Subject: Remote-controlled tracked mower for steep banks

We cut the grass on road and canal banks with our own crews, and our depots service and repair the machines. People on foot still mow the steepest ground, and we want them off it. Please design a remote-controlled tracked mower. We and our partner depots would take 1,000 a year.

The banks reach 45 degrees, and the mower has to work across them and climb them. It should cut at least 450 mm wide, at any height from 30 to 130 mm, and travel at 3.5 km/h or more. Stumps and stones hide in the grass, and striking one must not wreck the cutter or whatever sets its height. Blade tips may not exceed 95 m/s. Mean ground pressure must stay below 12 kPa, because wet turf ruts easily.

It goes through 1 m gates and onto a van rack that takes 1,050 mm of length and 650 mm of height. The rack's ramp is rated for 180 kg. Shifts last six hours with no mains power on site, though crews carry fuel for their other tools. The on-board supply must be 24 V to suit our depots' test gear.

The operator stands up to 100 m away. A stop button on the machine, or a lost radio link, must halt the tracks and shut down the cutter's drive. The mower works in rain, dust and wet clippings.

Blades, wheels, tracks and bearings will wear out. Our fitters should be able to change them with hand tools, without cutting or welding, and buy the bearings from any dealer.

The maker will be a steel fabrication shop with a small machine shop. It will not build hardened press dies or moulds for this volume, and final assembly is done by two people at benches and trestles.

---

**What a 45 degree bank asks**

The slope sets the drive, and mass sets the slope load. I aim for 167 kg, 13 under the ramp's 180. At 45 degrees the weight of 1,638 N pulls downhill with 1,158 N. A tenth of the normal force for rolling adds 116 N, so the tracks must pull about 1,275 N. At 180 kg it would be 1,370 N.

Ground pressure sets the track. Front and rear idlers stand 587 mm apart. Tracks 100 mm wide would press 15 kPa at 180 kg, which is too much. At 140 mm wide and 167 kg it is 1,638 / (2 x 140 x 587), or 10.0 kPa.

Power comes next. A battery mower is quiet and simple, but six hours at an average of 2 kW needs 12 kWh, about 80 kg of lithium pack. A petrol engine, generator and two small lead-acid blocks weigh 33 kg together. The swap would bring the machine to some 214 kg before it had a cutter motor. So a 196 cc, 4 kW engine turns the cutter and a 1,200 W generator, and electric motors drive the tracks and the lift.

**A level deck that carries its engine**

With the engine on the frame, a belt or sliding shaft would have to follow the deck up and down through wet clippings. I put the engine on the deck, with the cutter directly on its crankshaft. The lift then carries more: about 420 N hangs on its arms.

A deck hinged at its rear edge, 295 mm behind the cutter, would tilt through about 20 degrees over the required 100 mm. Four equal arms of 152 mm keep it level. They swing from 6 to 74 degrees below horizontal, so the deck drops 152 x (sin 74 - sin 6) = 130 mm and the cut runs from 150 down to 20 mm. It also moves 109 mm forward, and the nose is long enough to cover its front edge there.

Two 24 V actuators push the front levers, a cross tube keeps these in step, and tie rods work the rear pair. With the deck up, 32 N m per side on a 54 mm lever asks 590 N of each actuator's 1,500; at the lowest cut, facing down a 45 degree bank, 28 N m on 31.6 mm asks 890. Each rod's eye is a block in a slot with 25 mm of free travel. At the lowest cut a stump can push the deck back and a little over 40 mm up without loading the screws. Pegs in the frame rails stop the levers.

**Tracks around a moving deck**

A sprocket low at the rear would put its motor in the deck's path. I raise it to 284 mm, making the track a triangle. The gearbox's underside is then at 234 mm, 9 mm above the raised deck plate. A motor in line with the output would block the rear lever. With parallel shafts the motor sits 79 mm higher, and the lever passes beneath it by just under 6 mm.

An 800 W motor gives 2.55 N m at 3,000 rpm. Through 27:1 at 90 percent that is 62 N m. On the 95 mm pitch radius two sprockets pull 1,305 N, against the 1,275 needed, at 4.0 km/h. The 140 N m peak covers turns and kerbs: it pulls 1,470 N per track, and 820 N of load slips sooner. The 8 x 7 x 50 key then bears 11,200 N on 3 x 42 mm, or 89 MPa.

Three iron wheels of 160 mm run in each track on pairs of sealed 6204 bearings. If one wheel took the whole machine across a 45 degree bank, the side pull at its rim would load one bearing to about 4.1 kN, below its static 6.5 kN. The axles are bolted between the flanges of a 4 mm folded channel. That channel overhangs the side plate, so gussets and posts lead its moment up to the 40 x 60 frame rail. I estimate up to 70 MPa at the gusset's toe in a skid turn, to be confirmed with strain gauges. The front axle slides 40 mm to tension the track. It has a screw at each end, because one alone would let the idler run askew.

Open sprockets shed soil but leave pinch points where the track meets them. A 3 mm guard bolted to each beam covers these from outside, 8 mm clear of the track. It stands on two legs, so that soil still falls out below.

**The cutter**

At 3,600 rpm a 508 mm cutter would reach 95.8 m/s, over the limit. I govern the engine at 3,200 rpm, which gives 85 m/s. A rigid bar would send every stump's blow into the crankshaft, so two blades swing on a disc and fold under it. They are cranked down 11 mm, which puts their edges below every bolt. Blades of 42CrMo4 are formed soft, then hardened to 44 HRC. A skirt 8 mm outside the tips reaches 5 mm below them and opens only to the rear, where a rubber flap hangs. The tailpipe ends 13 mm behind the front guard's face, so an upright wall or trunk does not strike it first.

**Made by a fabrication shop**

A thousand sets a year suits laser cutting, folding and welding. Most of the plate is S235 between 3 and 8 mm, with 2 mm in the hood and the box tubes; the boxes and small covers are 2 mm DC01. The front levers and the cutter disc are S355. The hood is rolled to a 680 mm radius, which needs no die. Wheels and sprockets are sand-cast with 2 degrees of draft, then turned; 6,000 wheels a year justify a pattern. Pins, hubs and spacers come off the lathe.

Welded spans vary, and the design allows for it. Lever pivots are reamed in line after welding, shims fill the widths, and the rear hangers have slotted holes so that the four-bar linkage closes.

**Wiring, assembly and repair**

Batteries, drivers, contactor and control board share a closed rear box, with the aerial outside its steel. At the regulator's full 45 A the batteries could overheat and vent, so a sensor on their positive pole lets it hold their own current to 6 A. The stop button drops the contactor and the drivers' enable, which sets the track brakes. It also grounds the ignition, shuts the fuel valve and sets the engine's flywheel brake. Loss of the radio link does the same. One 16 mm loom crosses to the moving deck, clamped to the right rear lever and to a spacer on the deck so that it bends in wide loops.

The chassis is welded and coated, then gets wheels, gearmotors and levers. The deck is built complete on a bench, raised from below and pinned. Tracks, sprocket guards, electrics and covers follow. For repair, four M8 bolts free the cutter disc, four M6 bolts free a sprocket guard, which comes off before its track, two M10 bolts free a fixed wheel's axle once the track is off, and eight M6 bolts free the hood or the rear cover.

**Against the brief**

- Cut: met, 508 mm wide (450 asked), 20 to 150 mm high (30 to 130).
- Speed: met, 4.0 km/h (3.5 asked). Tip speed: met, 85 m/s (95 allowed).
- Ground pressure: met, 10.0 kPa as a mean (12 allowed); it is higher under the lugs.
- Size: met, 913 long over the lamps (1,050 allowed), 909 wide over the track adjusters (1,000), 564 high over a cable plug's stem (650).
- Mass: 167 kg by design, but the longer beams and tracks asked for below add to it, so it is to be weighed with them in. Above about 171 kg the tracks' 1,305 N no longer covers a 45 degree climb; a 30:1 gearbox would then pull 1,450 N at 3.6 km/h.
- 45 degrees across: the tracks' outer edges are 443 mm from the middle, so tipping sideways would need a centre of mass that high, and it lies lower: engine, motors and batteries all centre below 375 mm. Rubber seldom grips wet turf at that angle, up or across, so spikes or a winch must be settled by test. Ordinary mower engines aren't approved for 45 degrees, so one that is must be chosen and its lubrication tested.
- 45 degrees climbing: the rated pull is enough on paper, but with only 2 percent in hand and an assumed rolling resistance, so it is to be tested. With the deck raised it is missed, because I estimate that the mower tips back at about 40 degrees. It must climb with the deck down, where the margin is small and to be tested. To climb safely at any cutting height it needs its rear idlers further back, on longer beams and tracks. How far is to be worked out from the calculated centre of mass, with room for its error until a machine is weighed; the flatter track wraps less of each sprocket, so its grip there is to be checked, and the added weight costs pull. A tilt sensor stops it at its limit.
- Six-hour shift: to be tested. The track motors at full output take at least 400 W more than the generator gives, so half of the batteries' 576 Wh lasts about 40 minutes of unbroken climbing at best. At 6 A that half takes at least two hours to recharge, which the test must cover. Down a steep bank the track motors can feed back some 20 A, which the regulator can't hold to 6, so a braking resistor must be added and the batteries' temperature measured there too.
- 24 V: met. Radio at 100 m: to be tested.
- Stopping: met on the level; the tracks brake and the engine is cut. Whether the brakes hold the machine on a 45 degree bank is to be tested, once their torque is specified: it takes 2 N m at each motor. Left alone, I expect the blades to coast for 6 to 8 s, so the engine has a spring-applied flywheel brake, held off by the stop circuit, to halt them within 3 s, as on walk-behind mowers. I estimate 0.04 kg m2 turning at 335 rad/s, which its 6 N m stops in 2.2 s; the time is to be measured.
- Stumps: met for the lift when driving forward at the lower cuts, within its 40 mm float; taller stumps, blows in reverse or with the deck raised, and blade strikes, are to be tested, after working out a dead stop's force against the actuators' 2,500 N hold.
- Rain, dust and wet clippings: to be tested. The rear box has a foam seal and grommets, but its floor has open drains, so it must not be hosed, and they need baffles.
- Repair with hand tools: met; the wheel bearings are a standard size and come out with a drift.
- No hardened press dies or permanent moulds: met, by folding, rolling and sand casting. Whether two people can assemble 1,000 a year isn't shown; their hours per machine are to be worked out.

There are two more weak spots, and both stay open. The sprocket guards are open below, so a hand can still reach in from there, and the stop button must be pressed before anyone clears a track; they need a lower bar. The rear box's lower corner may dent on a kerb and needs a skid.

The model that follows doesn't have the longer beams and tracks yet, nor the other changes above, and I won't release it for building until they are in.

design.py (build123d, millimetres) builds the pieces and their assembly, and ends with product, the parts list, where each made piece names the folder of its shop programs. Its other words: bodies: what moves as one, the first standing still; joins: how the copies of a body hold; joints: a tree, each at 0 in the pose drawn; stops: copies that meet at the end of a range; loops: pins that close a linkage; couples: gears, screws, belts and cables; followers: pushed along until they touch; rolls: how it runs on the floor; cables: drawn only; order: each copy with the way it comes from, and how far; show: about six seconds of the product at work; along: threaded on before the wire is fixed; yearly: how many are made in a year; spec: the ratings, loads, sizes and flows of such a product; drives: what moves each axis; tools: tool points with their payload. Part 1 of 4:

FILE: design.py
"""+x is to the rear, -y is the machine's left, the deck is fully raised."""
from math import acos, atan2, cos, degrees, dist, pi, radians, sin, sqrt, tan

from build123d import *


LEFT, RIGHT = SIDES = (-1, 1)

# Stock thicknesses; mild steel is folded on an inside radius of one thickness
COVER, PLATE, BEAM, LINK, THICK = 2, 3, 4, 6, 8
SEAM = 0.5  # gap between a cover and the edge under it
RIB_GAP, RIB_SHIM = 1, 0.8  # fitting clearance of a cover's rib; at each bolt a shim, picked to suit the welded widths, takes it up
CLEAR = {4: 4.5, 6: 6.6, 8: 9, 10: 11}  # clearance holes, ISO 273

# Body
HALF = 295  # to the outside of a side plate
INSIDE = HALF - PLATE
NOSE_X, TAIL_X, TOP = -450, 452, 560
NOSE_BOTTOM, BOX_BOTTOM = 262, 283
CROWN_X, HOOD_R, HOOD_SLOPE, HOOD_END = -80, 680, 31, 20
HOOD_KNEE = CROWN_X - HOOD_R * tan(radians(HOOD_SLOPE / 2))
NOSE_TOP = TOP - (HOOD_KNEE - NOSE_X) * tan(radians(HOOD_SLOPE))
BOX_X, STRIP_X, STRIP_BOTTOM = 278, 402, 504
STRIP_SLOPE = degrees(atan2(TOP - STRIP_BOTTOM, TAIL_X - STRIP_X))
HOOD_LINE = [(NOSE_X, NOSE_BOTTOM), (NOSE_X, NOSE_TOP, 2 * COVER), (HOOD_KNEE, TOP, HOOD_R), (HOOD_END, TOP)]
COVER_LINE = [(BOX_X, TOP), (STRIP_X, TOP, 2 * COVER), (TAIL_X, STRIP_BOTTOM, 2 * COVER), (TAIL_X, BOX_BOTTOM)]
BOLT_DEPTH, RIB_DEPTH = 11, 23  # below the covers' outer faces
HOOD_BOLTS = [(NOSE_X + BOLT_DEPTH, 294),
              *[(CROWN_X - (HOOD_R - BOLT_DEPTH) * sin(radians(a)), TOP - HOOD_R + (HOOD_R - BOLT_DEPTH) * cos(radians(a))) for a in (28.5, 11.3)],
              (4, TOP - BOLT_DEPTH)]
COVER_BOLTS = [(358, TOP - BOLT_DEPTH), (422, 521), (TAIL_X - BOLT_DEPTH, 337), (436, 296)]
TOP_RAIL_X, TOP_RAIL_W, TOP_RAIL_LIP = (23, 256), 26, 22
WINDOW_TOP, WINDOW_FRONT, WINDOW_SILL, WINDOW_ARCH = 529, -427, 324, 560
PILLAR_EDGE = [(-90, WINDOW_SILL, 10), (-90, 373, 8), (-78, 383, 6), (-96, WINDOW_TOP, 6)]
REAR_WINDOW = [(-72, WINDOW_TOP, 6), (-47, 366, 8), (24, 366, 10), (116, WINDOW_TOP, 3)]
TIE_HOLES, TIE_HOLE_D, PILLAR_TIE_Z, LASHING_SLOT = [(60, 538), (213, 538)], 6, 469, (-345, 248)
PLATE_FOOT, PLATE_HEEL = 132, 354
PLATE_UNDERSIDE = [(PLATE_HEEL, BOX_BOTTOM, 6), (PLATE_HEEL, 200, 40), (315, PLATE_FOOT, 20), (-300, PLATE_FOOT, 10), (-360, 250, 20)]

# Hood vents: (distance forward from the crown along the sheet, y)
VENT_PITCH, VENT_COUNT = 49, 4
RHOMB = [(295, 118), (266, 118), (244, 96), (273, 96)]
ARROW = [(294, 26), (260, 26), (240, 0), (260, -26), (294, -26), (273, 0)]
CHEVRON = [(239, 30), (221, 30), (198, 0), (221, -30), (239, -30), (216, 0)]
VENTS = [*[[(s - k * VENT_PITCH, side * y) for s, y in RHOMB] for side in SIDES for k in range(VENT_COUNT)],
         ARROW, *[[(s - k * VENT_PITCH, y) for s, y in CHEVRON] for k in range(VENT_COUNT - 1)]]
HOOD_TIES, HOOD_TIE_D, LAMP_PLUG, LAMP_PLUG_SIZE = [(354, 230), (362, -20)], 4, (-30, 255), (56, 16, 14)
LAMP_Y, LAMP_Z, LAMP_L, LAMP_H, LAMP_BASE, LAMP_SCREWS, LAMP_HOLE = 190, 350, 112, 28, 5, 96, 10
NOSE_HOLE, NOSE_HOLE_D = (-30, 360), 16

# Control strip: 22 mm panel holes, IEC 60947-5-1
PANEL_D, STOP_Y, METER_Y = 22, -250, 240
BUTTON_YS = [80 * k for k in range(-2, 3)]

# Frame tubes
RAIL_W, RAIL_H, TUBE_WALL, RAIL_X = 40, 60, 2, (-424, 92)
RAIL_TOP, RAIL_INSIDE = NOSE_BOTTOM + RAIL_H, INSIDE - RAIL_W
CROSS, WELD_VENT = 40, 5
FRONT_CROSS, REAR_CROSS = (RAIL_X[0] + CROSS / 2 + 4, NOSE_BOTTOM + CROSS / 2 + 6), (312, 215)

# Undercarriage
TRACK_Y, TRACK_W, TRACK_LINKS = 373, 140, 31
BELT_T, LUG_H, CORD = 9, 12, 5  # CORD: the steel cords' depth under the inner face
WHEEL_R, WHEEL_W, HUB_D, HUB_W = 80, 26, 60, 40
AXLE_Z = WHEEL_R + BELT_T + LUG_H
FRONT_X, MIDDLE_X, REAR_X = WHEEL_XS = (-308, -4, 279)
SPROCKET, SPROCKET_TEETH, SPROCKET_R, TOOTH_H = (158, 284), 10, 90, 13
TOOTH_ROOT, TOOTH_W, TOOTH_FLANK, STRIP_W, STRIP_H = 24, 16, 18, 24, 9  # the track's centre strip roofs the teeth's pockets
SPROCKET_W, SPROCKET_HUB_D, SPROCKET_HUB_IN, SPROCKET_HUB_OUT, SPOKES = 24, 50, 36, 20, 3
SPROCKET_HUB_W = SPROCKET_HUB_IN + SPROCKET_HUB_OUT
BEAM_Y, BEAM_TOP, BEAM_BOTTOM, BEAM_WEB_X = 422, 170, 76, (-280, 250)
BEAM_GAP = BEAM_Y - HALF - 2 * BEAM
WHEEL_SLOT, WHEEL_SLOT_XS = 36, [(BEAM_WEB_X[0] - 40, -185), (MIDDLE_X - 68, MIDDLE_X + 68), (172, BEAM_WEB_X[1] + 40)]
GUSSET_X, DIAPHRAGM_X, DIAPHRAGM_H = -20, -179, 48
POST_XS, POST_W = (DIAPHRAGM_X, GUSSET_X), 20
BEARING_BORE, BEARING_D, BEARING_W = 20, 47, 14  # 6204-2RS
AXLE_D, AXLE_PLAY = 25, 0.5  # the play lets an axle in between the flanges; on the fixed axles a shim is picked to fill it
AXLE_L = BEAM_GAP - AXLE_PLAY - 0.2
AXLE_SHOULDER = TRACK_Y - HUB_W / 2 - HALF - BEAM
SLEEVE_L = AXLE_L - AXLE_SHOULDER - HUB_W + 0.2
TAKE_UP, SLOT_BUSH = (-10, 30), (10.2, 24, BEAM + AXLE_PLAY + 0.4)
SLIDER_Y, SLIDER_BACK, SLIDER_H, SLIDER_OUT = BEAM_Y + 0.4, 44, 40, 32
DRAW_OFFSET, DRAW_L, DRAW_LUG_X = 19, 130, -182
EYE_BOLT_L, EYE_BOLT_W, INNER_LUG_X, INNER_LUG_H = 90, 12, -240, 23  # a second draw screw at the axle's inner end keeps the idler square
EYE_BOLT_OFFSET = SLOT_BUSH[2] + EYE_BOLT_W / 2
SPROCKET_GUARD_GAP, SPROCKET_GUARD_BOLTS = 8, [(x, z) for x in (63, 225) for z in (116, 146)]  # the gap is to the track's inner face

# Track gearmotors: the motor stands above the output shaft
MOTOR_D, MOTOR_OFFSET, MOTOR_LEAN = 100, 80, 10
MOTOR_AT = (SPROCKET[0] + MOTOR_OFFSET * sin(radians(MOTOR_LEAN)), SPROCKET[1] + MOTOR_OFFSET * cos(radians(MOTOR_LEAN)))
GEARBOX_T, CAN_L, CAP_L, NOSE_D = 40, 80, 18, 48
MOUNT_Y, GEARBOX_TAP = INSIDE - LINK, 13  # the gearbox's face lies on the motor plate
GEARBOX_BOLTS = [(38 * cos(radians(a)), 38 * sin(radians(a))) for a in (0, 180, 240, 300)]
OUTPUT_D, OUTPUT_KEY, OUTPUT_SHOULDER = 25, 8, TRACK_Y - SPROCKET_HUB_IN - MOUNT_Y  # DIN 6885 key 8 x 7
GEAR_STAGES, CLUSTER_OFFSET = (5.2, 5.2), 49

# Deck lift: radius and angle of each pin from its lever's pivot
PIVOT_Z, FRONT_PIVOT, REAR_PIVOT = 304, -305, 60
PIVOT_XS, LINK_SPAN, LIFT_SWING = (FRONT_PIVOT, REAR_PIVOT), REAR_PIVOT - FRONT_PIVOT, 68
ROD_PIN, TIE_PIN, ARM_PIN = [(r * cos(radians(a)), r * sin(radians(a))) for r, a in ((57, 109), (118, 128), (152, -6))]
LIFT_TUBE, LIFT_TUBE_D, LIFT_TUBE_WALL = (-44, 46), 25, 2.5
PEG_R, PEG_D, PEG_HOLE, PEG_OUT, HORN_R, OVERRUN = 56, 16, 16.2, 22, 10, 1  # stop peg ahead of the front pivot; raised, the lever is OVERRUN degrees short of it
FORK_WEB, FORK_WEB_H, FORK_LEAN = (-75, 64), 28, 18
LEVER_Y, CHEEK_Y, HANGER_Y = 236, 288, 227.5  # middles of the plates
REAR_INSET = 4  # the rear levers and hangers stand further in, so that their pins pass the gearboxes when the deck leans downhill
INSETS = {FRONT_PIVOT: 0, REAR_PIVOT: REAR_INSET}
REAR_LEVER_Y, REAR_HANGER_Y, TIE_ROD_Y = LEVER_Y - REAR_INSET, HANGER_Y - REAR_INSET, LEVER_Y - REAR_INSET / 2
PIN_D, BUSH_D, BUSH_FLANGE, BOSS_D, BOSS_SHOULDER_D, BOSS_L, LEVER_HUB_R = 12, 14, 1, 22, 26, 20, 22
PIVOT_SHIM = 1.5  # picked to suit the welded widths
BOSS_Y = RAIL_INSIDE - PIVOT_SHIM - 0.5 - BUSH_FLANGE  # outer end of a lever's boss
PIN_PLAY, HANGER_HOLE, HANGER_SLOT, HANGER_TAB = 0.1, PIN_D + 0.2, 6, 20  # the rear hangers' slots take up the welded spans
ACTUATOR_Y, ACTUATOR_EYE, EYE_PIN_D, EYE_W = 271, (-78, 365), 8, 20
ACTUATOR_STROKE, ACTUATOR_NOSE, EYE_HOLE = 60, 158, 8.3
FLOAT, EYE_BLOCK, EYE_PLAY = 25, (27, 12, 14), 0.3  # the rod's eye is a block in a slot: from the lowest cut the deck can swing back and 40 up over a stump
ROD_EYE = (FRONT_PIVOT + ROD_PIN[0], PIVOT_Z + ROD_PIN[1])
ACTUATOR_L = dist(ACTUATOR_EYE, ROD_EYE)
ACTUATOR_WAY = ((ROD_EYE[0] - ACTUATOR_EYE[0]) / ACTUATOR_L, 0, (ROD_EYE[1] - ACTUATOR_EYE[1]) / ACTUATOR_L)
EYE_LUG_Y, EYE_SPACER_L, ROD_SPACER_L = 257, INSIDE - ACTUATOR_Y - EYE_W / 2 - 0.5, ACTUATOR_Y - LEVER_Y - (EYE_BLOCK[0] + LINK) / 2 - 0.5
CLEVIS_W, CLEVIS_L, TIE_D, TIE_THREAD, TIE_ENGAGED = 20, 40, 10, 35, 14  # DIN 71752 G10x20
TIE_L = LINK_SPAN - 2 * (CLEVIS_L - TIE_ENGAGED)
CLIPS = {12: (9, 18.5, 1.1), 10: (8, 16, 1.0), 8: (6, 12, 0.7)}  # DIN 6799 by shaft: groove, outside, thickness
# Pins: diameter, head diameter, head height, grip
PIVOT_PIN = (PIN_D, 22, 3, HALF - BOSS_Y + BOSS_L + 0.5)
DECK_PIN = (PIN_D, 20, 3, LEVER_Y - HANGER_Y + LINK + 1.5)
CLEVIS_PIN = (TIE_D, 14, 2, CLEVIS_W + 0.5)
ROD_END_PIN = (EYE_PIN_D, 14, 2, CHEEK_Y - LEVER_Y + LINK + 0.5)
EYE_PIN = (EYE_PIN_D, 14, 2, HALF - EYE_LUG_Y + LINK / 2 + 0.5)

# Deck and cutter
CUT_D, CUT_Z, CUTTER_X = 508, 150, -45
DECK_Z, DECK_HALF, DECK_X, DECK_LIP = 225, 266, (-337, 250), 28
DECK_UNDER = DECK_Z - PLATE
SKIRT_R, SKIRT_H, SKIRT_WRAP = CUT_D / 2 + 8 + PLATE, 77, 150  # reaches 5 below the blades
GUARD_HALF, GUARD_TOP, GUARD_H, GUARD_TEETH, GUARD_TOOTH, GUARD_END = 225, DECK_Z - 4, 77, 17, 20, 12
CLINCH_HOLE = 8.7  # for M6 self-clinching nuts
LIP_BOLT_Z, LIP_BOLT_YS = DECK_Z - 18, [105 * k for k in range(-2, 3)]
FLAP_HALF, FLAP_T, FLAP_H, FLAP_STRIP_H, FLAP_CORNER = DECK_HALF - 6, 4, 75, 22, 4
ENGINE_Z, ENGINE_PILOT = DECK_Z + THICK, 56
ENGINE_BOLTS = [(203 / 2 * cos(radians(a)), 203 / 2 * sin(radians(a))) for a in (60, 180, 300)]
CRANK_D, CRANK_KEY, CRANK_THREAD = 25, 8, 9.525  # DIN 6885 key 8 x 7, end thread 3/8-24 UNF
BLADE_T, BLADE_PIVOT_R, BLADE_EDGE, BLADE_SHANK, BLADE_BEVEL, BLADE_LAND = 3, 110, 27, 20, 25, 0.4
BLADE_REACH = sqrt((CUT_D / 2) ** 2 - BLADE_EDGE ** 2) - BLADE_PIVOT_R
BLADE_EDGE_FROM, WING_FROM, WING_Y, WING_W, WING_ANGLE, BLADE_BEND_R = 64, 96, 4, 17, 25, 8
BLADE_DROP, BLADE_DROP_FROM, BLADE_DROP_ANGLE = 11, 27, 25  # the crank takes the wing under the carrier, and the edge below every bolt
BLADE_SWING = (-173, 154.5)  # until the wing meets a carrier bolt; a dead stop at full speed folds a blade about 120 degrees
SHOULDER_D, SHOULDER_L, BLADE_BOLT_L, BLADE_BOLT_HOLE = 16, BLADE_T + 0.5, 17, 10.3
CARRIER_D, CARRIER_Z = 260, CUT_Z + BLADE_DROP + SHOULDER_L
CARRIER_BOLTS = [(31 * cos(radians(a)), 31 * sin(radians(a))) for a in (45, 135, 225, 315)]
CUTTER_HUB_Z, CUTTER_HUB_L, CUTTER_HUB_D, CUTTER_FLANGE_D, CUTTER_FLANGE_T, SPIGOT_D, SPIGOT_L = CARRIER_Z + BEAM, 34, 44, 80, 8, 38, 3
PULLEY_Z, PULLEY_W, GROOVE_W, GROOVE_DEPTH, GROOVE_ANGLE = CUTTER_HUB_Z + CUTTER_HUB_L, 16, 9.7, 11, 38  # ISO 4183 groove for section SPZ
CRANK_PULLEY_D, GENERATOR_PULLEY_D, GENERATOR_SHAFT, GENERATOR_KEY = 94, 67, 17, 5  # datum diameters 90 and 63
GENERATOR_X, GENERATOR_D, GENERATOR_EAR, GENERATOR_PILOT, MOUNT_BOLT_Y, MOUNT_SWING = 165, 116, 72, 50, 104, 6
BELT_COVER_X, BELT_COVER_HALF, BELT_COVER_FLANGE, BELT_COVER_DEPTH = (-104, 222), 56, 77, 35
BELT_COVER_BOLTS = [(x, side * 70) for x in (-88, 88) for side in SIDES]
MUFFLER_X, MUFFLER_Y, MUFFLER_TOP, SHIELD_Z, SHIELD_L, SHIELD_SLOTS = -130, 191, 114, 77, 140, (18, 46, 7, 2)
SHIELD_BOLTS = [(MUFFLER_X + side * 35, SHIELD_Z) for side in SIDES]
OUTLET, OUTLET_L, OUTLET_BORE = (MUFFLER_X - 68, MUFFLER_Y - 35, 54), 22, 16  # where the tailpipe starts, in the engine's coordinates
PIPE_D, PIPE_WALL, PIPE_RUNS, PIPE_R, PIPE_ANGLE, PIPE_SCREW = 25, 1.5, (40, 10), 50, 35, 11  # the tailpipe ends over the deck, behind the front guard
FUEL_VALVE = (-170, -95, 46)  # its lower end, in the engine's coordinates
LOOM_D, CLAMP_FOOT, CLAMP_T, LEVER_CLAMP, DECK_CLAMP = 16, 19, 1.5, (70, -7.5), (102, 123)  # the bolts of the deck loom's two clamps
LOOM_SPACER_L, DECK_CLAMP_TURN, LOOM_SPACER_BOLT_L = 35, -30, 45  # the deck's clamp stands on a spacer, so that the loom swings wide over the generator's mount

# Rear box
WALL_X, FLOOR_Z = BOX_X + 1 + COVER, BOX_BOTTOM + COVER  # inner faces
MOTOR_PLATE_FRONT, MOTOR_PLATE_REAR, MOTOR_PLATE_Z = RAIL_X[1], WALL_X - COVER - SEAM, (PLATE_FOOT + 6, 445)
MOTOR_PLATE = [(MOTOR_PLATE_FRONT, MOTOR_PLATE_Z[0], 10), (MOTOR_PLATE_REAR, MOTOR_PLATE_Z[0], 10), (MOTOR_PLATE_REAR, MOTOR_PLATE_Z[1], 70), (MOTOR_PLATE_FRONT, MOTOR_PLATE_Z[1], 70)]
BATTERY = (77, 181, 170)  # 12 V 24 Ah block
BATTERY_PLAY, LINER_T, LINER_H = 2, 3, 20  # all round the pair; a lining of foam tape takes it up
BATTERY_X, BATTERY_Y = WALL_X + BATTERY_PLAY + BATTERY[0] / 2, BATTERY[1] / 2
BAR_X, BAR_BOLT_Y, FENCE_H = 341, 190, 25
DRAINS, CORNER_DRAIN = [*[(293, side * 250) for side in SIDES], *[(441, 120 * k) for k in range(-2, 3)]], (54, 4)
SEAL_W, SEAL_T, SEAL_GAP = 10, 3, 2  # foam strip under the cover's front edge
SHELF_X, DRIVER_Y, DRIVER_EAR = 404, 204, 68
BOARD, BOARD_T, BOARD_Y, STANDOFF_L, STANDOFF_D = (76, 170), 2, -30, 16, 4.2
BOARD_HOLES = [(i * 33, j * 80) for i in SIDES for j in SIDES]
BOARD_PLUGS = {**{name: (-31, 17 * k - 64) for name, k in (("supply", 0), ("left actuator", 1), ("right actuator", 2), ("lamps", 3), ("contactor", 5), ("starter", 6), ("engine", 7))},
               **{name: (31, y) for name, y in (("stop", -62), ("left driver", -43), ("buttons", -20), ("meter", 0), ("right driver", 17), ("receiver", 48), ("power", 68))}}
RECEIVER_Y, RECEIVER_EAR = 95, 28
AERIAL, AERIAL_HOLE, AERIAL_OUT, AERIAL_L = (60, 494), 6.5, 31, 64  # in the open bay, a quarter wave off the wall
SWITCHGEAR_X, SWITCHGEAR_Y, SWITCHGEAR_EAR = 326, 242, 31
WALL_GEAR_Y, WALL_GEAR_Z, REGULATOR_EAR, BREAKER_RAIL_EAR = 238, 462, 38, 40
MAIN_BREAKER_Y, CHARGE_BREAKER_Y, CONTROL_BREAKER_Y = -219, -242, -261
GROMMET_HOLE, GROMMET_BORE = 32, 26
HARNESS_Y, HARNESS_Z, MOTOR_LEAD_Y, MOTOR_LEAD_Z = 270, 522, 215, 385
GROMMETS = [(side * y, z) for y, z in ((HARNESS_Y, HARNESS_Z), (MOTOR_LEAD_Y, MOTOR_LEAD_Z)) for side in SIDES]
LOOM_WAY, LIFT_WAY, LAMP_WAY, MOTOR_WAY = (0, -4, LOOM_D), (5, 7, 6), (-4, 7, 4), (0, 0, 10)  # leads in their grommets: outward, upward, diameter
FLOOR_STUDS = [*[(SHELF_X, side * DRIVER_Y + k * DRIVER_EAR) for side in SIDES for k in SIDES],
                *[(SHELF_X + k * RECEIVER_EAR, RECEIVER_Y) for k in SIDES],
                *[(SWITCHGEAR_X, side * SWITCHGEAR_Y + k * SWITCHGEAR_EAR) for side in SIDES for k in SIDES]]
WALL_STUDS = [(side * WALL_GEAR_Y + k * ear, WALL_GEAR_Z) for side, ear in ((LEFT, BREAKER_RAIL_EAR), (RIGHT, REGULATOR_EAR)) for k in SIDES]

UP, DOWN = (Align.CENTER, Align.CENTER, Align.MIN), (Align.CENTER, Align.CENTER, Align.MAX)


# ---------------------------------------------------------------- sketch helpers

def outline(points):
    """A face through corners (x, y) or (x, y, radius)."""
    corners, runs, edges = [Vector(p[0], p[1]) for p in points], [], []
    for k, (point, corner) in enumerate(zip(points, corners)):
        radius = point[2] if len(point) > 2 else 0
        back, on = (corners[k - 1] - corner).normalized(), (corners[(k + 1) % len(corners)] - corner).normalized()
        half = acos(max(-1, min(1, back.dot(on)))) / 2
        reach = radius / tan(half)
        runs.append((corner + back * reach, corner + (back + on).normalized() * (radius / sin(half) - radius) if radius else None, corner + on * reach))
    for (start, middle, end), following in zip(runs, runs[1:] + runs[:1]):
        if middle is not None:
            edges.append(Edge.make_three_point_arc(start, middle, end))
        if (following[0] - end).length > 1e-6:
            edges.append(Edge.make_line(end, following[0]))
    face = Face(Wire(edges))
    return face if face.normal_at().Z > 0 else -face


def inset(line, depth):
    """An open line of corners moved to its right by depth; the corners' radii stay concentric."""
    ways = [(Vector(b[0], b[1]) - Vector(a[0], a[1])).normalized() for a, b in zip(line, line[1:])]
    moved = []
    for point, before, after in zip(line, ways[:1] + ways, ways + ways[-1:]):
        shift = Vector(before.Y + after.Y, -before.X - after.X) * (depth / (1 + before.dot(after)))
        radius = max(point[2] + (depth if before.cross(after).Z > 0 else -depth), 0) if len(point) > 2 else 0
        moved.append((point[0] + shift.X, point[1] + shift.Y, radius))
    return moved


def folded(line, thickness):
    """The section of a bent sheet that lies to the right of the line."""
    return outline(line + inset(line, thickness)[::-1])


def tangents(circles):
    """For a band laid anticlockwise round circles (x, y, r): the angle at which it leaves each."""
    return [atan2(b[1] - a[1], b[0] - a[0]) - acos((a[2] - b[2]) / dist(a[:2], b[:2])) for a, b in zip(circles, circles[1:] + circles[:1])]


def wrapped(circles, grow=0):
    """The face inside a band laid anticlockwise round circles (x, y, r)."""
    leave, edges = tangents(circles), []
    on = lambda c, a: (c[0] + (c[2] + grow) * cos(a), c[1] + (c[2] + grow) * sin(a))
    for k, circle in enumerate(circles):
        wrap = (leave[k] - leave[k - 1]) % (2 * pi)
        edges.append(Edge.make_three_point_arc(on(circle, leave[k - 1]), on(circle, leave[k] - wrap / 2), on(circle, leave[k])))
        edges.append(Edge.make_line(on(circle, leave[k]), on(circles[(k + 1) % len(circles)], leave[k])))
    return Face(Wire(edges))


def section(points):
    """Half the section of a round piece, as (radius, z), to be revolved about z."""
    return Plane.XZ * outline(points)


def tube_section(bore, outside, length, chamfer=0.5):
    """A sleeve with chamfered ends, as (radius, z)."""
    r, R = bore / 2, outside / 2
    return [(r, chamfer), (r + chamfer, 0), (R - chamfer, 0), (R, chamfer), (R, length - chamfer), (R - chamfer, length), (r + chamfer, length), (r, length - chamfer)]


def place(origin, z=(0, 0, 1), x=None):
    return Plane(origin, x_dir=x or ((0, 1, 0) if abs(z[0]) > 0.5 else (1, 0, 0)), z_dir=z).location


def on_side(x, y, z, way):
    """On the axis along y through (x, z); the piece's z points toward way."""
    return place((x, y, z), (0, way, 0))


def upright(x, y, z):
    """For a flat piece drawn in side view and centred on its thickness."""
    return Plane.XZ.shift_origin((x, 0, z)).offset(-y).location


def on_hood(run, y=0):
    """The plane that touches the hood so far forward of its crown; x points forward."""
    a = run / HOOD_R
    return Plane((CROWN_X - HOOD_R * sin(a), y, TOP - HOOD_R + HOOD_R * cos(a)), x_dir=(-cos(a), 0, -sin(a)), z_dir=(-sin(a), 0, cos(a)))


def on_strip(y, out=0):
    a = radians(STRIP_SLOPE)
    return Plane(((STRIP_X + TAIL_X) / 2, y, (TOP + STRIP_BOTTOM) / 2), x_dir=(0, 1, 0), z_dir=(sin(a), 0, cos(a))).offset(out)


def gearmotor_plane(side):
    """On the gearbox's face at its output; z points outward, y toward the motor."""
    a = radians(MOTOR_LEAN)
    return Plane((SPROCKET[0], side * MOUNT_Y, SPROCKET[1]), x_dir=(-side * cos(a), 0, side * sin(a)), z_dir=(0, side, 0))


TRACK_WHEELS = [(*SPROCKET, SPROCKET_R), (FRONT_X, AXLE_Z, WHEEL_R), (REAR_X, AXLE_Z, WHEEL_R)]
TRACK_LEAVE = tangents(TRACK_WHEELS)
TRACK_ARCS = [((TRACK_LEAVE[k] - TRACK_LEAVE[k - 1]) % (2 * pi)) * (c[2] + CORD) for k, c in enumerate(TRACK_WHEELS)]
TRACK_RUNS = [sqrt(dist(a[:2], b[:2]) ** 2 - (a[2] - b[2]) ** 2) for a, b in zip(TRACK_WHEELS, TRACK_WHEELS[1:] + TRACK_WHEELS[:1])]
TRACK_PITCH = (sum(TRACK_ARCS) + sum(TRACK_RUNS)) / TRACK_LINKS
TRACK_PHASE = 10  # from where the track meets the sprocket to the first tooth
TOOTH_ANGLE = TRACK_LEAVE[-1] + TRACK_PHASE / (SPROCKET_R + CORD)


def on_track(link):
    """The plane on the track's inner face, so many links from the first tooth; z points outward, x along the track."""
    s = (TRACK_PHASE + link * TRACK_PITCH) % (TRACK_LINKS * TRACK_PITCH)
    for k, (x, z, r) in enumerate(TRACK_WHEELS):
        if s <= TRACK_ARCS[k] + TRACK_RUNS[k] + 1e-6:
            a, run = TRACK_LEAVE[k - 1] + min(s, TRACK_ARCS[k]) / (r + CORD), max(s - TRACK_ARCS[k], 0)
            return Plane((x + r * cos(a) - run * sin(a), 0, z + r * sin(a) + run * cos(a)), x_dir=(-sin(a), 0, cos(a)), z_dir=(cos(a), 0, sin(a)))
        s -= TRACK_ARCS[k] + TRACK_RUNS[k]


# ---------------------------------------------------------------- chassis

def gearmotor_openings():
    """In side view: room for the motor's flange, the gearbox's nose and its bolts."""
    with BuildSketch() as openings:
        with Locations(MOTOR_AT):
            Circle(MOTOR_D / 2 + 8)
        with Locations(SPROCKET):
            Circle(NOSE_D / 2 + 0.25)
            with Locations(Rot(0, 0, -MOTOR_LEAN)):
                with Locations((0, NOSE_D / 2)):
                    Rectangle(NOSE_D / 2, NOSE_D / 2)
                with Locations(*GEARBOX_BOLTS):
                    Circle(CLEAR[8] / 2)
    return openings.sketch


def make_left_side_plate():
    edge, openings = COVER + SEAM, gearmotor_openings()
    hood, cover = inset(HOOD_LINE, edge), inset(COVER_LINE, edge)
    fold = TOP - 2 * PLATE
    arch = inset(HOOD_LINE, TOP - WINDOW_TOP)[2]
    window_nose = WINDOW_TOP - (arch[0] - WINDOW_FRONT) * tan(radians(HOOD_SLOPE))
    with BuildPart() as plate:
        with BuildSketch(Plane.XZ):
            add(outline([(*hood[0][:2], 3), (*hood[1][:2], 3), hood[2], hood[3], (HOOD_END, fold - 2), (TOP_RAIL_X[0], fold - 2), (TOP_RAIL_X[0], fold),
                         (TOP_RAIL_X[1], fold), (TOP_RAIL_X[1], fold - 2), (TOP_RAIL_X[1] + PLATE, fold - 2), (TOP_RAIL_X[1] + PLATE, TOP - edge),
                         (*cover[1][:2], 3), (*cover[2][:2], 3), (*cover[3][:2], 3), *PLATE_UNDERSIDE]))
            add(outline([(WINDOW_FRONT, WINDOW_SILL, 12), *PILLAR_EDGE, (*arch[:2], WINDOW_ARCH), (WINDOW_FRONT, window_nose, 6)]), mode=Mode.SUBTRACT)
            add(outline(REAR_WINDOW), mode=Mode.SUBTRACT)
            add(openings, mode=Mode.SUBTRACT)
            with Locations(*HOOD_BOLTS, *COVER_BOLTS):
                Circle(7 / 2, mode=Mode.SUBTRACT)
            with Locations(*TIE_HOLES):
                Circle(TIE_HOLE_D / 2, mode=Mode.SUBTRACT)
            with Locations(*[(x, PIVOT_Z) for x in PIVOT_XS]):
                Circle(PIN_D / 2 + 0.25, mode=Mode.SUBTRACT)
            with Locations(ACTUATOR_EYE):
                Circle(EYE_HOLE / 2, mode=Mode.SUBTRACT)
            with Locations(LASHING_SLOT):
                SlotOverall(14, 8, mode=Mode.SUBTRACT)
        extrude(amount=-PLATE)
        # top rail beside the bay, folded in and down
        rail = [(0, fold), (0, TOP, 2 * PLATE), (TOP_RAIL_W, TOP, 2 * PLATE), (TOP_RAIL_W, TOP - TOP_RAIL_LIP)]
        extrude(Plane.YZ.offset(TOP_RAIL_X[0]) * folded(rail, PLATE), amount=TOP_RAIL_X[1] - TOP_RAIL_X[0])
    return plate.part


def make_right_side_plate():
    left = make_left_side_plate()
    with BuildPart() as plate:
        mirror(left, about=Plane.XZ)
    return plate.part


def make_motor_plate():
    """Doubles the side plate under the sprocket's overhung load, from the beam up to the frame rail and the rear box"""
    openings = gearmotor_openings()
    with BuildPart() as plate:
        with BuildSketch(Plane.XY.offset(-LINK / 2)):
            add(outline(MOTOR_PLATE))
            add(openings, mode=Mode.SUBTRACT)
        extrude(amount=LINK)
    return plate.part


def make_frame_rail():
    with BuildPart() as rail:
        with BuildSketch(Plane.YZ.offset(RAIL_X[0])):
            RectangleRounded(RAIL_W, RAIL_H, 2 * TUBE_WALL)
            RectangleRounded(RAIL_W - 2 * TUBE_WALL, RAIL_H - 2 * TUBE_WALL, TUBE_WALL, mode=Mode.SUBTRACT)
        extrude(amount=RAIL_X[1] - RAIL_X[0])
        with BuildSketch(Plane.XZ):
            with Locations(*[(x, PIVOT_Z - RAIL_TOP + RAIL_H / 2) for x in PIVOT_XS]):
                Circle(PIN_D / 2)
            with Locations((FRONT_PIVOT - PEG_R, PIVOT_Z - RAIL_TOP + RAIL_H / 2)):
                Circle(PEG_HOLE / 2)
        extrude(amount=RAIL_W, both=True, mode=Mode.SUBTRACT)
    return rail.part


def cross_tube(half_length):
    with BuildPart() as tube:
        with BuildSketch(Plane.XZ):
            RectangleRounded(CROSS, CROSS, 2 * TUBE_WALL)
            RectangleRounded(CROSS - 2 * TUBE_WALL, CROSS - 2 * TUBE_WALL, TUBE_WALL, mode=Mode.SUBTRACT)
        extrude(amount=half_length, both=True)
        with Locations((0, 0, -CROSS / 2)):  # weld vent
            Cylinder(WELD_VENT / 2, 3 * TUBE_WALL, mode=Mode.SUBTRACT)
    return tube.part


def make_front_cross_tube():
    return cross_tube(RAIL_INSIDE)


def make_rear_cross_tube():
    return cross_tube(INSIDE)


def make_left_beam():
    """An inverted channel; the origin lies on its face against the side plate."""
    width, fold, wheel_y = BEAM_Y - HALF, BEAM_TOP - 2 * BEAM, HALF - TRACK_Y
    front, rear = BEAM_WEB_X
    with BuildPart() as beam:
        channel = [(-width, BEAM_BOTTOM), (-width, BEAM_TOP, 2 * BEAM), (0, BEAM_TOP, 2 * BEAM), (0, BEAM_BOTTOM)]
        extrude(Plane.YZ.offset(FRONT_X - 60) * folded(channel, BEAM), amount=REAR_X - FRONT_X + 120)
        side_view = [(FRONT_X - 38, BEAM_BOTTOM, 25), (REAR_X + 20, BEAM_BOTTOM, 22), (REAR_X + 20, 128, 30), (rear, fold - 2), (rear, BEAM_TOP + 1),
                     (front, BEAM_TOP + 1), (front, fold - 2), (FRONT_X - 38, 140, 30)]
        extrude(Plane.XZ * outline(side_view), amount=width, mode=Mode.INTERSECT)
        with BuildSketch(Plane.XY.offset(BEAM_TOP)):  # the wheels stand through the web
            for start, end in WHEEL_SLOT_XS:
                with Locations(((start + end) / 2, wheel_y)):
                    RectangleRounded(end - start, WHEEL_SLOT, 12)
        extrude(amount=-BEAM, mode=Mode.SUBTRACT)
        with BuildSketch(Plane.XZ):
            with Locations((MIDDLE_X, AXLE_Z), (REAR_X, AXLE_Z)):
                Circle(10.5 / 2)
            with Locations((FRONT_X + sum(TAKE_UP) / 2, AXLE_Z)):
                SlotCenterToCenter(TAKE_UP[1] - TAKE_UP[0], 10.5)
        extrude(amount=width, mode=Mode.SUBTRACT)
        with BuildSketch(Plane.XZ.offset(width)):
            with Locations((FRONT_X + sum(TAKE_UP) / 2, AXLE_Z)):
                SlotCenterToCenter(TAKE_UP[1] - TAKE_UP[0], SLOT_BUSH[1] + 0.4)
            with Locations(*SPROCKET_GUARD_BOLTS):
                Circle(CLINCH_HOLE / 2)
        extrude(amount=-BEAM, mode=Mode.SUBTRACT)
    return beam.part


def make_right_beam():
    left = make_left_beam()
    with BuildPart() as beam:
        mirror(left, about=Plane.XZ)
    return beam.part


def flat_piece(face, thickness, holes=()):
    """A plate centred on its thickness, with round holes (x, y, d)."""
    with BuildPart() as plate:
        extrude(face, amount=thickness / 2, both=True)
        for x, y, d in holes:
            with Locations((x, y)):
                Cylinder(d / 2, thickness, mode=Mode.SUBTRACT)
    return plate.part


def make_beam_gusset():
    return flat_piece(outline([(10, 0), (48, 0), (48, 6), (6, 72), (0, 72), (0, 10)]), LINK)


def make_frame_post():
    """Inside the side plate: takes the beam's overhung load up into the frame rail. x points inward from the plate"""
    foot, knee, under, hook = PLATE_FOOT + 4, DECK_Z + 8, RAIL_TOP - RAIL_H, RAIL_W + 8
    return flat_piece(outline([(0, foot), (POST_W / 2, foot, 3), (POST_W, BEAM_TOP - 10, 20), (POST_W, knee, 8), (hook, under - 10, 8), (hook, RAIL_TOP - 6, 3),
                               (RAIL_W, RAIL_TOP - 6), (RAIL_W, under, 3), (0, under)]), LINK)


def make_beam_diaphragm():
    """Keeps the channel square between the front wheels"""
    half, corner = BEAM_GAP / 2 - 0.2, BEAM + 2
    return flat_piece(outline([(-half, -DIAPHRAGM_H), (half, -DIAPHRAGM_H), (half, -corner), (half - corner, 0), (corner - half, 0), (-half, -corner)]), BEAM)


def make_inner_lug():
    return flat_piece(outline([(-22, 0), (22, 0), (14, INNER_LUG_H, 8), (-14, INNER_LUG_H, 8)]), LINK, [(0, EYE_BOLT_OFFSET, 10.5)])


def make_draw_lug():
    return flat_piece(outline([(-22, 0), (22, 0), (22, SLIDER_OUT, 8), (-22, SLIDER_OUT, 8)]), LINK, [(0, SLIDER_Y - BEAM_Y + DRAW_OFFSET, 10.5)])


def make_lug_gusset():
    return flat_piece(outline([(0, 0), (26, 0), (26, 4), (4, 24), (0, 24)]), BEAM)


def make_actuator_lug():
    foot = RAIL_TOP - ACTUATOR_EYE[1]
    return flat_piece(outline([(-12, foot), (34, foot), (12, 12, 12), (-12, 12, 12)]), LINK, [(0, 0, EYE_HOLE)])


def make_box_tray():
    """Front wall and floor of the rear box."""
    front, top = WALL_X - COVER, TOP - COVER - SEAL_GAP
    with BuildPart() as tray:
        line = [(TAIL_X - COVER - 1, BOX_BOTTOM), (front, BOX_BOTTOM, 2 * COVER), (front, top, 2 * COVER), (front + 16, top)]
        extrude(Plane.XZ * folded(line, COVER), amount=INSIDE, both=True)
        with BuildSketch(Plane.YZ.offset(front)):
            with Locations(*GROMMETS):
                Circle(GROMMET_HOLE / 2)
            with Locations(*WALL_STUDS):
                Circle(4 / 2)
            with Locations(AERIAL):
                Circle(AERIAL_HOLE / 2)
        extrude(amount=COVER, mode=Mode.SUBTRACT)
        with BuildSketch(Plane.XY.offset(BOX_BOTTOM)):
            with Locations(*FLOOR_STUDS):
                Circle(4 / 2)
            with Locations(*[(BAR_X, side * BAR_BOLT_Y) for side in SIDES]):
                Circle(CLEAR[6] / 2)
            with Locations(*[(SHELF_X + x, BOARD_Y + y) for x, y in BOARD_HOLES]):
                Circle(STANDOFF_D / 2)  # for M3 clinch standoffs
            with Locations(*DRAINS):  # they also vent the batteries
                SlotOverall(36, 5, rotation=90)
            with Locations(*[(line[0][0], side * INSIDE) for side in SIDES]):  # corner drains, which also leave the side plates free to spring
                RectangleRounded(2 * CORNER_DRAIN[0], 2 * CORNER_DRAIN[1], 2)
        extrude(amount=COVER, mode=Mode.SUBTRACT)
    return tray.part


def make_battery_fence():
    """Stands on the floor round both batteries."""
    rear, half = BATTERY_X + BATTERY[0] / 2 + BATTERY_PLAY + COVER, BATTERY_Y + BATTERY[1] / 2 + BATTERY_PLAY + COVER
    with BuildPart() as fence:
        extrude(folded([(WALL_X + 10, half), (rear, half, 2 * COVER), (rear, -half, 2 * COVER), (WALL_X + 10, -half)], COVER), amount=FENCE_H)
    return fence.part


def make_battery_bar():
    bar = outline([(-12, -BAR_BOLT_Y - 10, 4), (12, -BAR_BOLT_Y - 10, 4), (12, BAR_BOLT_Y + 10, 4), (-12, BAR_BOLT_Y + 10, 4)])
    return flat_piece(bar, LINK, [(0, side * BAR_BOLT_Y, CLEAR[6]) for side in SIDES])


def make_control_board():
    with BuildPart() as board:
        with BuildSketch():
            Rectangle(*BOARD)
            with Locations(*BOARD_HOLES):
                Circle(3.2 / 2, mode=Mode.SUBTRACT)
        extrude(amount=BOARD_T)
    return board.part


# ---------------------------------------------------------------- covers

def make_hood():
    with BuildPart() as hood:
        extrude(Plane.XZ * folded(HOOD_LINE, COVER), amount=HALF, both=True)
        for vent in VENTS:
            middle = (min(s for s, _ in vent) + max(s for s, _ in vent)) / 2
            extrude(on_hood(middle) * outline([(s - middle, -y) for s, y in vent]), amount=3 * COVER, both=True, mode=Mode.SUBTRACT)
        with Locations(*[on_hood(s, y) for s, y in HOOD_TIES], Plane((*LAMP_PLUG, TOP))):  # for the lamp lead's ties and plug
            Cylinder(HOOD_TIE_D / 2, 6 * COVER, mode=Mode.SUBTRACT)
        with BuildSketch(Plane.YZ.offset(NOSE_X)):
            with Locations(NOSE_HOLE):
                Circle(NOSE_HOLE_D / 2)
            with Locations(*[(side * LAMP_Y, LAMP_Z) for side in SIDES]):
                Circle(LAMP_HOLE / 2)  # lamp lead
                with GridLocations(LAMP_SCREWS, 0, 2, 1):
                    Circle(CLEAR[4] / 2)
        extrude(amount=COVER, mode=Mode.SUBTRACT)
    return hood.part


def rib(line, bolts):
    """A strip under a cover's edge, tapped M6 for its bolts"""
    inner = [(x, z, r or (6 if 0 < k < len(line) - 1 else 0)) for k, (x, z, r) in enumerate(inset(line, RIB_DEPTH))]
    return flat_piece(outline(inset(line, COVER) + inner[::-1]), LINK, [(x, z, 6) for x, z in bolts])


def make_hood_rib():
    return rib([(NOSE_X, NOSE_BOTTOM + 16), *HOOD_LINE[1:3], (HOOD_END - 4, TOP)], HOOD_BOLTS)


def make_rear_cover():
    with BuildPart() as cover:
        extrude(Plane.XZ * folded(COVER_LINE, COVER), amount=HALF, both=True)
        with Locations(*[on_strip(y) for y in (STOP_Y, *BUTTON_YS, METER_Y)]):
            Cylinder(PANEL_D / 2 + 0.2, 4 * COVER, mode=Mode.SUBTRACT)
    return cover.part


def make_cover_rib():
    return rib([(BOX_X + 20, TOP), *COVER_LINE[1:3], (TAIL_X, FLOOR_Z + 1)], COVER_BOLTS)


# ---------------------------------------------------------------- undercarriage

DRAFT = 2  # on the sand castings


def wheel_section(bore):
    """The cast wheel, parted on its middle plane, from the given inner line outward."""
    lean = lambda rise: rise * tan(radians(DRAFT))
    web, rim, hub = 3.5, WHEEL_W / 2, HUB_W / 2
    upper = [(HUB_D / 2 - lean(hub), hub), (HUB_D / 2, web, 4), (WHEEL_R - 10, web, 4), (WHEEL_R - 10 + 3 * lean(rim), rim, 2), (WHEEL_R - lean(rim), rim, 2)]
    return [*bore, *upper, (WHEEL_R, 0), *[(p[0], -p[1], *p[2:]) for p in upper[::-1]]]


SEAT_R = (BEARING_D - 0.02) / 2  # N7 seat for a 6204 bearing
WHEEL_BORE = [(SEAT_R + 0.8, HUB_W / 2), (SEAT_R, HUB_W / 2 - 0.8), (SEAT_R, HUB_W / 2 - BEARING_W), (41 / 2, HUB_W / 2 - BEARING_W)]


def make_wheel():
    with BuildPart() as wheel:
        revolve(section(wheel_section([(r, -z) for r, z in WHEEL_BORE] + WHEEL_BORE[::-1])), Axis.Z)
    return wheel.part


AXLE_TAP, AXLE_DRILL = 24, 30
AXLE_SECTION = [(AXLE_D / 2 - 1, 0), (AXLE_D / 2, 1), (AXLE_D / 2, AXLE_SHOULDER), (BEARING_BORE / 2, AXLE_SHOULDER), (BEARING_BORE / 2, AXLE_L - 1), (BEARING_BORE / 2 - 1, AXLE_L)]


def tapped_hole(d, pitch, thread, drilled):
    """A blind tapped hole going down from z = 0, as (radius, z)."""
    core = (d - pitch) / 2
    return [(0, 0), (d / 2, 0), (d / 2, -thread), (core, -thread), (core, -drilled), (0, -drilled - core / tan(radians(59)))]


def make_axle():
    hole = tapped_hole(10, 1.5, AXLE_TAP, AXLE_DRILL)
    with BuildPart() as axle:
        revolve(section([(0, 0), *AXLE_SECTION, (0, AXLE_L)]), Axis.Z)
        revolve(section([(r, AXLE_L + z) for r, z in hole]), Axis.Z, mode=Mode.SUBTRACT)
        revolve(section([(r, -z) for r, z in hole]), Axis.Z, mode=Mode.SUBTRACT)
    return axle.part


def sleeve(bore, outside, length):
    with BuildPart() as ring:
        revolve(section(tube_section(bore, outside, length)), Axis.Z)
    return ring.part


AXLE_SLEEVE, BEARING_SPACER = (20.25, 27, SLEEVE_L), (20.25, 27, HUB_W - 2 * BEARING_W)


def make_axle_sleeve():
    return sleeve(*AXLE_SLEEVE)


def make_bearing_spacer():
    return sleeve(*BEARING_SPACER)


def make_slot_bush():
    return sleeve(*SLOT_BUSH)


def make_slider():
    """An angle under the front axle's bolt; z points away from the beam."""
    with BuildPart() as slider:
        extrude(Plane.XZ * folded([(SLIDER_BACK, SLIDER_OUT), (SLIDER_BACK, 0, 2 * BEAM), (-18, 0)], BEAM), amount=SLIDER_H / 2, both=True)
        Cylinder(10.5 / 2, 3 * BEAM, mode=Mode.SUBTRACT)
        with Locations(Location((SLIDER_BACK, 0, DRAW_OFFSET), (0, 90, 0))):
            Cylinder(10 / 2, 3 * BEAM, mode=Mode.SUBTRACT)
    return slider.part


def make_slider_gusset():
    return flat_piece(outline([(-16, 1), (SLIDER_BACK - 1, 1, 7), (SLIDER_BACK - 1, SLIDER_OUT - 1, 2), (28, SLIDER_OUT - 1, 4), (-16, 5)]), BEAM)

def sprocket_casting(stock=0):
    """The sprocket before it is bored, with stock on the hub's faces; parted on the rim's middle plane, z points outward."""
    lean = lambda rise: rise * tan(radians(DRAFT))
    web, rim, rim_r = 6, SPROCKET_W / 2, SPROCKET_R - 13
    half = lambda hub: [(0, hub), (SPROCKET_HUB_D / 2 - lean(hub), hub), (SPROCKET_HUB_D / 2, web, 4), (rim_r, web, 3), (rim_r + 1, rim, 2), (SPROCKET_R - lean(rim), rim, 2)]
    flank = lambda rise: TOOTH_ROOT / 2 - rise * tan(radians(TOOTH_FLANK))
    tooth = outline([(SPROCKET_R - 6, -flank(-6)), (SPROCKET_R + TOOTH_H, -flank(TOOTH_H), 3), (SPROCKET_R + TOOTH_H, flank(TOOTH_H), 3), (SPROCKET_R - 6, flank(-6))])
    opening = outline([(33, 0, 14), (50, -52, 7), (76, 0, 62), (50, 52, 7)])
    with BuildPart() as sprocket:
        revolve(section([*half(SPROCKET_HUB_OUT + stock), (SPROCKET_R, 0), *[(p[0], -p[1], *p[2:]) for p in half(SPROCKET_HUB_IN + stock)[::-1]]]), Axis.Z)
        for k in range(SPROCKET_TEETH):
            extrude(tooth.rotate(Axis.Z, 360 * k / SPROCKET_TEETH), amount=TOOTH_W / 2, both=True, taper=DRAFT)
        for k in range(SPOKES):
            for way in SIDES:
                extrude(opening.rotate(Axis.Z, 360 * k / SPOKES + 90), amount=way * (web + 1), taper=-DRAFT, mode=Mode.SUBTRACT)
    return sprocket.part


def keyway_depth(bore, key):
    """From the axis to the keyway's floor in a hub, DIN 6885."""
    return bore / 2 + {5: 2.3, 8: 3.3}[key]


def keyed_bore(bore, key, bottom, top):
    """A through bore with lead-in chamfers and a keyway toward +x."""
    r = bore / 2
    with BuildPart() as room:
        revolve(section([(0, bottom), (r + 0.6, bottom), (r, bottom + 0.6), (r, top - 0.6), (r + 0.6, top), (0, top)]), Axis.Z)
        with Locations((0, 0, bottom)):
            Box(keyway_depth(bore, key), key, top - bottom, align=(Align.MIN, Align.CENTER, Align.MIN))
    return room.part


def make_sprocket():
    casting, bore = sprocket_casting(), keyed_bore(OUTPUT_D, OUTPUT_KEY, -SPROCKET_HUB_IN, SPROCKET_HUB_OUT)
    with BuildPart() as sprocket:
        add(casting)
        add(bore, mode=Mode.SUBTRACT)
    return sprocket.part


def make_sprocket_guard():
    """Inside the track's loop: covers the places where the track meets the sprocket, and stands on two legs so that soil falls out below."""
    line = [(40, 104, 6), (86, 104, 6), (86, 250, 20), (204, 250, 20), (204, 104, 6), (246, 104, 6), (246, 185, 20), (300, 245), (300, 420), (40, 420)]
    plate = flat_piece(outline(line), PLATE, [(x, z, CLEAR[6]) for x, z in SPROCKET_GUARD_BOLTS])
    with BuildPart() as guard:
        add(plate)
        extrude(wrapped(TRACK_WHEELS, -SPROCKET_GUARD_GAP), amount=PLATE, both=True, mode=Mode.INTERSECT)
    return guard.part


# ---------------------------------------------------------------- deck lift

LEVER_HOLES = [(0, 0, BOSS_D + 0.3), (*TIE_PIN, TIE_D), (*ARM_PIN, BUSH_D)]


def make_front_lever():
    """Bell crank: actuator and tie rod above the pivot, the deck's arm behind it, and two horns that meet the stop peg at the ends of its swing."""
    hub = (0, 0, LEVER_HUB_R)
    lead = degrees(acos((LEVER_HUB_R - HORN_R) / PEG_R) - acos((LEVER_HUB_R + PEG_D / 2) / PEG_R))  # from a horn's middle to the peg that it touches
    upper, lower = [(-PEG_R * cos(radians(a)), -PEG_R * sin(radians(a)), HORN_R) for a in (-OVERRUN - lead, LIFT_SWING + lead)]
    with BuildPart() as lever:
        with BuildSketch(Plane.XY.offset(-LINK / 2)):
            add(wrapped([hub, (*ARM_PIN, 15)]))
            add(wrapped([hub, (*ROD_PIN, 14), (-68, 70, 12), (-74, 52, 12), upper]))
            add(wrapped([(*TIE_PIN, 11), (-73, 60, 13)]))
            add(wrapped([hub, lower]))
            for x, y, d in [*LEVER_HOLES, (*ROD_PIN, EYE_HOLE), (*LIFT_TUBE, LIFT_TUBE_D + 0.3)]:
                with Locations((x, y)):
                    Circle(d / 2, mode=Mode.SUBTRACT)
        extrude(amount=LINK)
    return lever.part


def make_rear_lever():
    with BuildPart() as lever:
        with BuildSketch(Plane.XY.offset(-LINK / 2)):
            add(wrapped([(0, 0, 18), (*ARM_PIN, 13)]))
            add(wrapped([(0, 0, 18), (*TIE_PIN, 11)]))
            for x, y, d in [*LEVER_HOLES, (*LEVER_CLAMP, 6)]:
                with Locations((x, y)):
                    Circle(d / 2, mode=Mode.SUBTRACT)
        extrude(amount=LINK)
    return lever.part


def make_fork_cheek():
    return flat_piece(outline([(-88, 54, 3), (-72, 42, 6), (-13, 31, 3), (-3, 64, 11), (-68, 86, 6), (-79, 81, 3)]), LINK, [(*ROD_PIN, EYE_HOLE)])


def make_fork_web():
    half = (CHEEK_Y - LEVER_Y - LINK) / 2
    return flat_piece(outline([(-half, -FORK_WEB_H / 2), (half, -FORK_WEB_H / 2), (half, FORK_WEB_H / 2), (-half, FORK_WEB_H / 2)]), THICK)


def make_lift_tube():
    """Passes through both front levers."""
    with BuildPart() as tube:
        Cylinder(LIFT_TUBE_D / 2, 2 * LEVER_Y + LINK)
        Cylinder(LIFT_TUBE_D / 2 - LIFT_TUBE_WALL, 2 * LEVER_Y + LINK, mode=Mode.SUBTRACT)
    return tube.part


PEG_L = RAIL_W + PEG_OUT - SEAM


def make_stop_peg():
    """Welded through both walls of the frame rail"""
    with BuildPart() as peg:
        Cylinder(PEG_D / 2, PEG_L, align=UP)
    return peg.part


EYE_SPACER, ROD_SPACER = (8.5, 14, EYE_SPACER_L), (8.5, 14, ROD_SPACER_L)
BOSS_STEP, REAR_BOSS_STEP = [BOSS_Y - y - LINK / 2 for y in (LEVER_Y, REAR_LEVER_Y)]


def boss_section(step):
    """The outside of a lever's boss, as (radius, z); its shoulder is step long."""
    r, R = BOSS_D / 2, BOSS_SHOULDER_D / 2
    return [(R - 0.5, 0), (R, 0.5), (R, step), (r, step), (r, BOSS_L - 0.5), (r - 0.5, BOSS_L)]


def shouldered_boss(step):
    """Its shoulder sets it square in the lever; the bore is reamed in line after welding."""
    r = BUSH_D / 2
    with BuildPart() as boss:
        revolve(section([(r, 0.5), (r + 0.5, 0), *boss_section(step), (r + 0.5, BOSS_L), (r, BOSS_L - 0.5)]), Axis.Z)
    return boss.part


def make_lever_boss():
    return shouldered_boss(BOSS_STEP)


def make_rear_boss():
    return shouldered_boss(REAR_BOSS_STEP)


def make_eye_spacer():
    return sleeve(*EYE_SPACER)


def make_rod_spacer():
    return sleeve(*ROD_SPACER)


def make_tie_rod():
    with BuildPart() as rod:
        Cylinder(TIE_D / 2, TIE_L, align=UP)
        chamfer(rod.edges().filter_by(GeomType.CIRCLE), 1)
    return rod.part


def pin_section(d, head_d, head_h, grip):
    """A headed pin with a groove for a DIN 6799 clip; the head stands on z = 0."""
    r, (groove, _, clip) = (d - PIN_PLAY) / 2, CLIPS[d]
    end = -grip - clip - 3
    return [(head_d / 2 - 0.8, head_h), (head_d / 2, head_h - 0.8), (head_d / 2, 0), (r, 0), (r, -grip), (groove / 2, -grip),
            (groove / 2, -grip - clip - 0.1), (r, -grip - clip - 0.1), (r, end + 0.8), (r - 0.8, end)]


def pin(sizes):
    line = pin_section(*sizes)
    with BuildPart() as part:
        revolve(section([(0, line[0][1]), *line, (0, line[-1][1])]), Axis.Z)
    return part.part


def make_pivot_pin():
    return pin(PIVOT_PIN)


def make_deck_pin():
    return pin(DECK_PIN)


def make_clevis_pin():
    return pin(CLEVIS_PIN)


def make_rod_end_pin():
    return pin(ROD_END_PIN)


def make_eye_pin():
    return pin(EYE_PIN)


# ---------------------------------------------------------------- deck and cutter

def make_deck():
    front, rear = DECK_X
    with BuildPart() as deck:
        line = [(front, DECK_Z - DECK_LIP), (front, DECK_Z, 2 * PLATE), (rear, DECK_Z, 2 * PLATE), (rear, DECK_Z - DECK_LIP)]
        extrude(Plane.XZ * folded(line, PLATE), amount=DECK_HALF, both=True)
        with BuildSketch(Plane.XY.offset(DECK_UNDER)):
            with Locations((CUTTER_X, 0)):
                Circle(ENGINE_PILOT / 2 + 2)
                with Locations(*ENGINE_BOLTS):
                    Circle(CLEAR[8] / 2)
            with Locations((GENERATOR_X, 0)):
                SlotCenterToCenter(2 * MOUNT_BOLT_Y * radians(MOUNT_SWING), GENERATOR_PILOT + 4)
                for y in (-GENERATOR_EAR, GENERATOR_EAR):  # room for the tips of the generator's bolts
                    with Locations((0, y)):
                        SlotCenterToCenter(2 * (MOUNT_BOLT_Y + y) * radians(MOUNT_SWING), 12)
                with GridLocations(0, 2 * MOUNT_BOLT_Y, 1, 2):
                    Circle(CLEAR[8] / 2)
            with Locations(*BELT_COVER_BOLTS, DECK_CLAMP):
                Circle(CLINCH_HOLE / 2)
            with Locations(*[(x + ARM_PIN[0], side * (HANGER_Y - INSETS[x])) for x in PIVOT_XS for side in SIDES]):  # the hangers' tabs
                Rectangle(HANGER_TAB + 0.3, LINK + 0.3)
        extrude(amount=PLATE, mode=Mode.SUBTRACT)
        with BuildSketch(Plane.YZ):
            with Locations(*[(y, LIP_BOLT_Z) for y in LIP_BOLT_YS]):
                Circle(CLINCH_HOLE / 2)
        extrude(amount=-front, both=True, mode=Mode.SUBTRACT)
    return deck.part


def make_skirt():
    """Half of the wall round the cutter, from dead ahead to the rear discharge; the origin is on the cutter's axis."""
    knee, wrap = SKIRT_R * tan(radians(SKIRT_WRAP / 2)), radians(SKIRT_WRAP)
    line = [(-SKIRT_R, 0), (-SKIRT_R, knee, SKIRT_R), (-SKIRT_R + (knee + 15) * sin(wrap), knee + (knee + 15) * cos(wrap))]
    with BuildPart() as skirt:
        extrude(folded(line, PLATE), amount=SKIRT_H / 2, both=True)
    return skirt.part


def hanger_plate(slot):
    """Stands on the deck, located by a tab."""
    foot, tab = DECK_Z - PIVOT_Z - ARM_PIN[1], HANGER_TAB / 2
    with BuildPart() as plate:
        with BuildSketch(Plane.XY.offset(-LINK / 2)):
            add(outline([(-30, foot), (-tab, foot), (-tab, foot - PLATE + SEAM), (tab, foot - PLATE + SEAM), (tab, foot), (30, foot), (13, 16, 15), (-13, 16, 15)]))
            if slot:
                SlotCenterToCenter(slot, HANGER_HOLE, mode=Mode.SUBTRACT)
            else:
                Circle(HANGER_HOLE / 2, mode=Mode.SUBTRACT)
        extrude(amount=LINK)
    return plate.part


def make_hanger():
    return hanger_plate(0)


def make_rear_hanger():
    return hanger_plate(HANGER_SLOT)


def make_engine_seat():
    seat = wrapped([(x, y, 20) for x, y in ENGINE_BOLTS])
    return flat_piece(seat, THICK, [(0, 0, ENGINE_PILOT + 0.4), *[(x, y, CLEAR[8]) for x, y in ENGINE_BOLTS]])


def make_front_guard():
    """A toothed comb on the deck's front lip, 41 ahead of the blades and 27 ahead of the skirt."""
    half, pitch, root = GUARD_HALF, 2 * (GUARD_HALF - GUARD_END) / GUARD_TEETH, GUARD_TOOTH - GUARD_H
    gap = [(0.1, -GUARD_H, 1), (0.4, root, 1.5), (0.6, root, 1.5), (0.9, -GUARD_H, 1)]
    teeth = [(GUARD_END - half + (k + along) * pitch, z, radius) for k in range(GUARD_TEETH) for along, z, radius in gap]
    return flat_piece(outline([(-half, 0, 3), (-half, -GUARD_H, 2), *teeth, (half, -GUARD_H, 2), (half, 0, 3)]), PLATE, [(y, LIP_BOLT_Z - GUARD_TOP, CLEAR[6]) for y in LIP_BOLT_YS])


def lip_strip(top, bottom, thickness):
    corners = [(-FLAP_HALF, bottom), (FLAP_HALF, bottom), (FLAP_HALF, top), (-FLAP_HALF, top)]
    return flat_piece(outline([(*corner, FLAP_CORNER) for corner in corners]), thickness, [(y, 0, CLEAR[6]) for y in LIP_BOLT_YS])


def make_rear_flap():
    return lip_strip(FLAP_STRIP_H / 2, FLAP_STRIP_H / 2 - FLAP_H, FLAP_T)


def make_flap_strip():
    return lip_strip(FLAP_STRIP_H / 2, -FLAP_STRIP_H / 2, COVER)


def make_generator_mount():
    """Swings about its left bolt; the slot at the right sets the belt's tension."""
    with BuildPart() as mount:
        with BuildSketch(Plane.XY.offset(-THICK / 2)):
            add(wrapped([(0, -MOUNT_BOLT_Y, 15), (10, 0, 48), (24, MOUNT_BOLT_Y, 15), (-24, MOUNT_BOLT_Y, 15), (-10, 0, 48)]))
            Circle(GENERATOR_PILOT / 2 + 0.2, mode=Mode.SUBTRACT)
            with Locations((0, -MOUNT_BOLT_Y)):
                Circle(CLEAR[8] / 2, mode=Mode.SUBTRACT)
            SlotArc(Edge.make_circle(2 * MOUNT_BOLT_Y, Plane((0, -MOUNT_BOLT_Y, 0)), 90 - MOUNT_SWING, 90 + MOUNT_SWING), CLEAR[8], mode=Mode.SUBTRACT)
            with GridLocations(0, 2 * GENERATOR_EAR, 1, 2):
                Circle(8 / 2, mode=Mode.SUBTRACT)
        extrude(amount=THICK)
    return mount.part
